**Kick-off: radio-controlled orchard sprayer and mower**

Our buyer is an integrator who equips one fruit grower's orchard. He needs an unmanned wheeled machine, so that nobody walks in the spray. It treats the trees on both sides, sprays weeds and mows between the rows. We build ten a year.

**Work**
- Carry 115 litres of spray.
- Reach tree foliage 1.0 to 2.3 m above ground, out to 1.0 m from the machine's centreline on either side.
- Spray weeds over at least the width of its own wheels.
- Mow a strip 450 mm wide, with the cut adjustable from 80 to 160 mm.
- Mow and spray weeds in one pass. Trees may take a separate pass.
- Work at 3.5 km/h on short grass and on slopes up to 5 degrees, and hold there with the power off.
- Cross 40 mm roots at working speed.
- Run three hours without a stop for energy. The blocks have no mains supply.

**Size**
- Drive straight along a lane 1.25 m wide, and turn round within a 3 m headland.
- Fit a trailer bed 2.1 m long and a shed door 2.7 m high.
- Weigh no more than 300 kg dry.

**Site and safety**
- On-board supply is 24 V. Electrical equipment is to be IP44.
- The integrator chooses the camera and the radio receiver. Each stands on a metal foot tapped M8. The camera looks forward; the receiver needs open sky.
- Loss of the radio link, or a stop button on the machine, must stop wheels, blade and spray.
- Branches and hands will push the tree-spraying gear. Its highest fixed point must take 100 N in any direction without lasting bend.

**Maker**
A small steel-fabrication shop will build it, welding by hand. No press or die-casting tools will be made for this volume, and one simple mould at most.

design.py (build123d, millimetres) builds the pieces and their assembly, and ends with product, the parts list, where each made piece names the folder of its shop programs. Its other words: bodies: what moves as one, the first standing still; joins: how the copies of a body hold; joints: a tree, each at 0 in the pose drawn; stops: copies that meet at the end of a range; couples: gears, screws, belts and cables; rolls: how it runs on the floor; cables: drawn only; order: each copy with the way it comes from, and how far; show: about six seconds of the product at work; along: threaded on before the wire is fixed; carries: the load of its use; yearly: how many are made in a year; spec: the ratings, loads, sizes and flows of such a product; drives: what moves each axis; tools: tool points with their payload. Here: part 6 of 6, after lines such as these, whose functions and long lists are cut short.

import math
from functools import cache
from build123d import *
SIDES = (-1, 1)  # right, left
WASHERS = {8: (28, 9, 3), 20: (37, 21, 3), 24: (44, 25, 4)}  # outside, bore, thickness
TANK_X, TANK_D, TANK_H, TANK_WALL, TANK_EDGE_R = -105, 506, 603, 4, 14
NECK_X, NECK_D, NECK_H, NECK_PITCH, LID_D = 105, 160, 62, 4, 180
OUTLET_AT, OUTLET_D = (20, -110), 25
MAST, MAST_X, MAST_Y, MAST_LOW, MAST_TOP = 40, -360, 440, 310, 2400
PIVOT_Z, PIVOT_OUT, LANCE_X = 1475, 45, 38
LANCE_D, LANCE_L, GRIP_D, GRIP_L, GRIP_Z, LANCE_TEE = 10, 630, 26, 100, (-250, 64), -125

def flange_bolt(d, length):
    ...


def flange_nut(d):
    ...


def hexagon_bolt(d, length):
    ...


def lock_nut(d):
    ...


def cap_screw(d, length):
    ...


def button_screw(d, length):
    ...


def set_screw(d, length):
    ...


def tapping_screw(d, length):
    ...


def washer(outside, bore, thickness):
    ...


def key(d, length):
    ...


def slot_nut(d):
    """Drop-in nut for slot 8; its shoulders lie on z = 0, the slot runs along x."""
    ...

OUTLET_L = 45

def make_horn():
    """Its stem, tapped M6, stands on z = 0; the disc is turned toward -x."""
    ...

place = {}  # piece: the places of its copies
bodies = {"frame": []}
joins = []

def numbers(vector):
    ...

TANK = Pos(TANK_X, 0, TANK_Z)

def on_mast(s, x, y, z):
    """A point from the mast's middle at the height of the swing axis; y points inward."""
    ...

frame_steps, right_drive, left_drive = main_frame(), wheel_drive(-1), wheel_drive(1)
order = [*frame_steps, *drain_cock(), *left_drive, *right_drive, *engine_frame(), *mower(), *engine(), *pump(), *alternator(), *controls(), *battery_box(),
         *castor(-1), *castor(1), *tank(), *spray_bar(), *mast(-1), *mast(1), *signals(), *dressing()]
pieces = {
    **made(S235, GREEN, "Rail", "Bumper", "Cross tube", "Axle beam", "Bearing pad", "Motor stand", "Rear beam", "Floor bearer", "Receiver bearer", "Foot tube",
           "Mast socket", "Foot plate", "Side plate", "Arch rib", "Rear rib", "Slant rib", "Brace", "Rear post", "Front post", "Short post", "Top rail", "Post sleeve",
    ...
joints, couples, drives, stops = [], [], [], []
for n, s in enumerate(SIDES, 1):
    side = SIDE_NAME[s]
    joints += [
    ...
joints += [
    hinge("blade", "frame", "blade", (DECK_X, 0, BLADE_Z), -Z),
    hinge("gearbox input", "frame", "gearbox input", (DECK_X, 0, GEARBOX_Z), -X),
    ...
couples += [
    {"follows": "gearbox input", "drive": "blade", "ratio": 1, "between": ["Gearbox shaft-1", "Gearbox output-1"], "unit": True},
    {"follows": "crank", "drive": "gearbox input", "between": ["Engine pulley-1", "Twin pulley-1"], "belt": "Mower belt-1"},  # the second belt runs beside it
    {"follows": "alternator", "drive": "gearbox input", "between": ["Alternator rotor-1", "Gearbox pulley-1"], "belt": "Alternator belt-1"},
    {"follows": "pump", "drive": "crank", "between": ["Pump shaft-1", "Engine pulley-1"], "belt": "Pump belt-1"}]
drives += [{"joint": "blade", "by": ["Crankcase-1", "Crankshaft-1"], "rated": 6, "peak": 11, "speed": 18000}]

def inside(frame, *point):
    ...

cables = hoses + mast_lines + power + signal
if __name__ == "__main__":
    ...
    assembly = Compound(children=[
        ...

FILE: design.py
        *[p * make_horn() for p in place["Horn"]],  # Horn
        *[p * flange_bolt(5, 8) for p in place["Bolt M5x8"]],  # Bolt M5x8
        *[p * flange_bolt(5, 10) for p in place["Bolt M5x10"]],  # Bolt M5x10
        *[p * flange_bolt(5, 16) for p in place["Bolt M5x16"]],  # Bolt M5x16
        *[p * flange_bolt(5, 20) for p in place["Bolt M5x20"]],  # Bolt M5x20
        *[p * flange_bolt(6, 30) for p in place["Bolt M6x30"]],  # Bolt M6x30
        *[p * flange_bolt(6, 35) for p in place["Bolt M6x35"]],  # Bolt M6x35
        *[p * flange_bolt(6, 40) for p in place["Bolt M6x40"]],  # Bolt M6x40
        *[p * flange_bolt(6, 50) for p in place["Bolt M6x50"]],  # Bolt M6x50
        *[p * flange_bolt(8, 12) for p in place["Bolt M8x12"]],  # Bolt M8x12
        *[p * flange_bolt(8, 16) for p in place["Bolt M8x16"]],  # Bolt M8x16
        *[p * flange_bolt(8, 25) for p in place["Bolt M8x25"]],  # Bolt M8x25
        *[p * flange_bolt(8, 30) for p in place["Bolt M8x30"]],  # Bolt M8x30
        *[p * flange_bolt(8, 40) for p in place["Bolt M8x40"]],  # Bolt M8x40
        *[p * hexagon_bolt(8, 50) for p in place["Bolt M8x50"]],  # Bolt M8x50
        *[p * flange_bolt(8, 60) for p in place["Bolt M8x60"]],  # Bolt M8x60
        *[p * hexagon_bolt(8, 110) for p in place["Bolt M8x110"]],  # Bolt M8x110
        *[p * hexagon_bolt(8, 120) for p in place["Bolt M8x120"]],  # Bolt M8x120
        *[p * hexagon_bolt(8, 190) for p in place["Bolt M8x190"]],  # Bolt M8x190
        *[p * flange_bolt(10, 16) for p in place["Bolt M10x16"]],  # Bolt M10x16
        *[p * flange_bolt(10, 30) for p in place["Bolt M10x30"]],  # Bolt M10x30
        *[p * flange_bolt(10, 35) for p in place["Bolt M10x35"]],  # Bolt M10x35
        *[p * flange_bolt(10, 45) for p in place["Bolt M10x45"]],  # Bolt M10x45
        *[p * flange_bolt(10, 60) for p in place["Bolt M10x60"]],  # Bolt M10x60
        *[p * flange_bolt(10, 80) for p in place["Bolt M10x80"]],  # Bolt M10x80
        *[p * hexagon_bolt(10, 100) for p in place["Bolt M10x100"]],  # Bolt M10x100
        *[p * hexagon_bolt(10, 120) for p in place["Bolt M10x120"]],  # Bolt M10x120
        *[p * flange_bolt(12, 30) for p in place["Bolt M12x30"]],  # Bolt M12x30
        *[p * button_screw(4, 20) for p in place["Button screw M4x20"]],  # Button screw M4x20
        *[p * cap_screw(3, 8) for p in place["Cap screw M3x8"]],  # Cap screw M3x8
        *[p * cap_screw(4, 8) for p in place["Cap screw M4x8"]],  # Cap screw M4x8
        *[p * cap_screw(4, 10) for p in place["Cap screw M4x10"]],  # Cap screw M4x10
        *[p * cap_screw(4, 12) for p in place["Cap screw M4x12"]],  # Cap screw M4x12
        *[p * cap_screw(4, 16) for p in place["Cap screw M4x16"]],  # Cap screw M4x16
        *[p * cap_screw(4, 20) for p in place["Cap screw M4x20"]],  # Cap screw M4x20
        *[p * cap_screw(4, 25) for p in place["Cap screw M4x25"]],  # Cap screw M4x25
        *[p * key(20, 20) for p in place["Key 6x6x20"]],  # Key 6x6x20
        *[p * key(20, 32) for p in place["Key 6x6x32"]],  # Key 6x6x32
        *[p * key(20, 40) for p in place["Key 6x6x40"]],  # Key 6x6x40
        *[p * key(25, 20) for p in place["Key 8x7x20"]],  # Key 8x7x20
        *[p * key(25, 32) for p in place["Key 8x7x32"]],  # Key 8x7x32
        *[p * key(25, 40) for p in place["Key 8x7x40"]],  # Key 8x7x40
        *[p * key(25, 56) for p in place["Key 8x7x56"]],  # Key 8x7x56
        *[p * lock_nut(16) for p in place["Lock nut M16"]],  # Lock nut M16
        *[p * lock_nut(20) for p in place["Lock nut M20"]],  # Lock nut M20
        *[p * flange_nut(5) for p in place["Nut M5"]],  # Nut M5
        *[p * flange_nut(6) for p in place["Nut M6"]],  # Nut M6
        *[p * flange_nut(8) for p in place["Nut M8"]],  # Nut M8
        *[p * flange_nut(10) for p in place["Nut M10"]],  # Nut M10
        *[p * set_screw(4, 6) for p in place["Set screw M4x6"]],  # Set screw M4x6
        *[p * set_screw(4, 12) for p in place["Set screw M4x12"]],  # Set screw M4x12
        *[p * set_screw(6, 6) for p in place["Set screw M6x6"]],  # Set screw M6x6
        *[p * set_screw(6, 8) for p in place["Set screw M6x8"]],  # Set screw M6x8
        *[p * slot_nut(4) for p in place["Slot nut M4"]],  # Slot nut M4
        *[p * slot_nut(8) for p in place["Slot nut M8"]],  # Slot nut M8
        *[p * tapping_screw(2.9, 9.5) for p in place["Tapping screw 2.9x9.5"]],  # Tapping screw 2.9x9.5
        *[p * tapping_screw(4.2, 9.5) for p in place["Tapping screw 4.2x9.5"]],  # Tapping screw 4.2x9.5
        *[p * washer(*WASHERS[20]) for p in place["Washer M20"]],  # Washer M20
    ])

product = {
    "name": "Radio-controlled orchard sprayer and mower",
    "yearly": 10,
    "pieces": pieces,
    "bodies": bodies,
    "joins": joins,
    "joints": joints,
    "couples": couples,
    "stops": stops,
    "drives": drives,
    # A lance carries only its liquid and hose; the jet's thrust has no lever about the swing axis.
    "tools": [{"on": f"Lance nozzle-{n}", "at": numbers(on_mast(s, LANCE_X, -PIVOT_OUT, LANCE_L + 18)), "payload_kg": 0.1} for n, s in enumerate(SIDES, 1)],
    "rolls": {"along": [1, 0, 0], "wheels": [["right wheel", "Rear tyre-1"], ["left wheel", "Rear tyre-2"]]},
    "cables": cables,
    "order": order,
    "carries": [{"on": ["Tank-1"], "newtons": 1150}],  # 115 litres of spray
    "show": [
        {"move": {"right swivel": 135, "left swivel": 135, "right lift": -350, "left lift": -350, "blade": 360}, "seconds": 1.2},
        {"move": {"right swing": 75, "left swing": 75, "blade": 720}, "seconds": 1.2},
        {"move": {"roll": 600, "right castor": -215, "left castor": -215, "right lift": 400, "left lift": 400, "blade": 1440}, "seconds": 2, "steady": True},
        {"move": {"roll": 1000, "right castor": -358, "left castor": -358, "right lift": 0, "left lift": 0, "right swing": 0, "left swing": 0, "blade": 2160}, "seconds": 1.6}],
    # The controller ramps the drives at 0.5 m/s2, and reverses at 0.5 m/s at most.
    "spec": {"grams": 230000, "volts": 24, "ip": 44, "size": [None, None, MAST_TOP],
             "loads": [{"in": "Tank-1", "bar": 0.06}],  # the tank is vented, and bears only its head of liquid
             "flows": [{"of": "water", "bar": 0.06, "in": list(inside(TANK, NECK_X, 0, TANK_H)), "out": list(inside(TANK, *OUTLET_AT, TANK_WALL - OUTLET_L + 3)), "bore": 15}]},
}
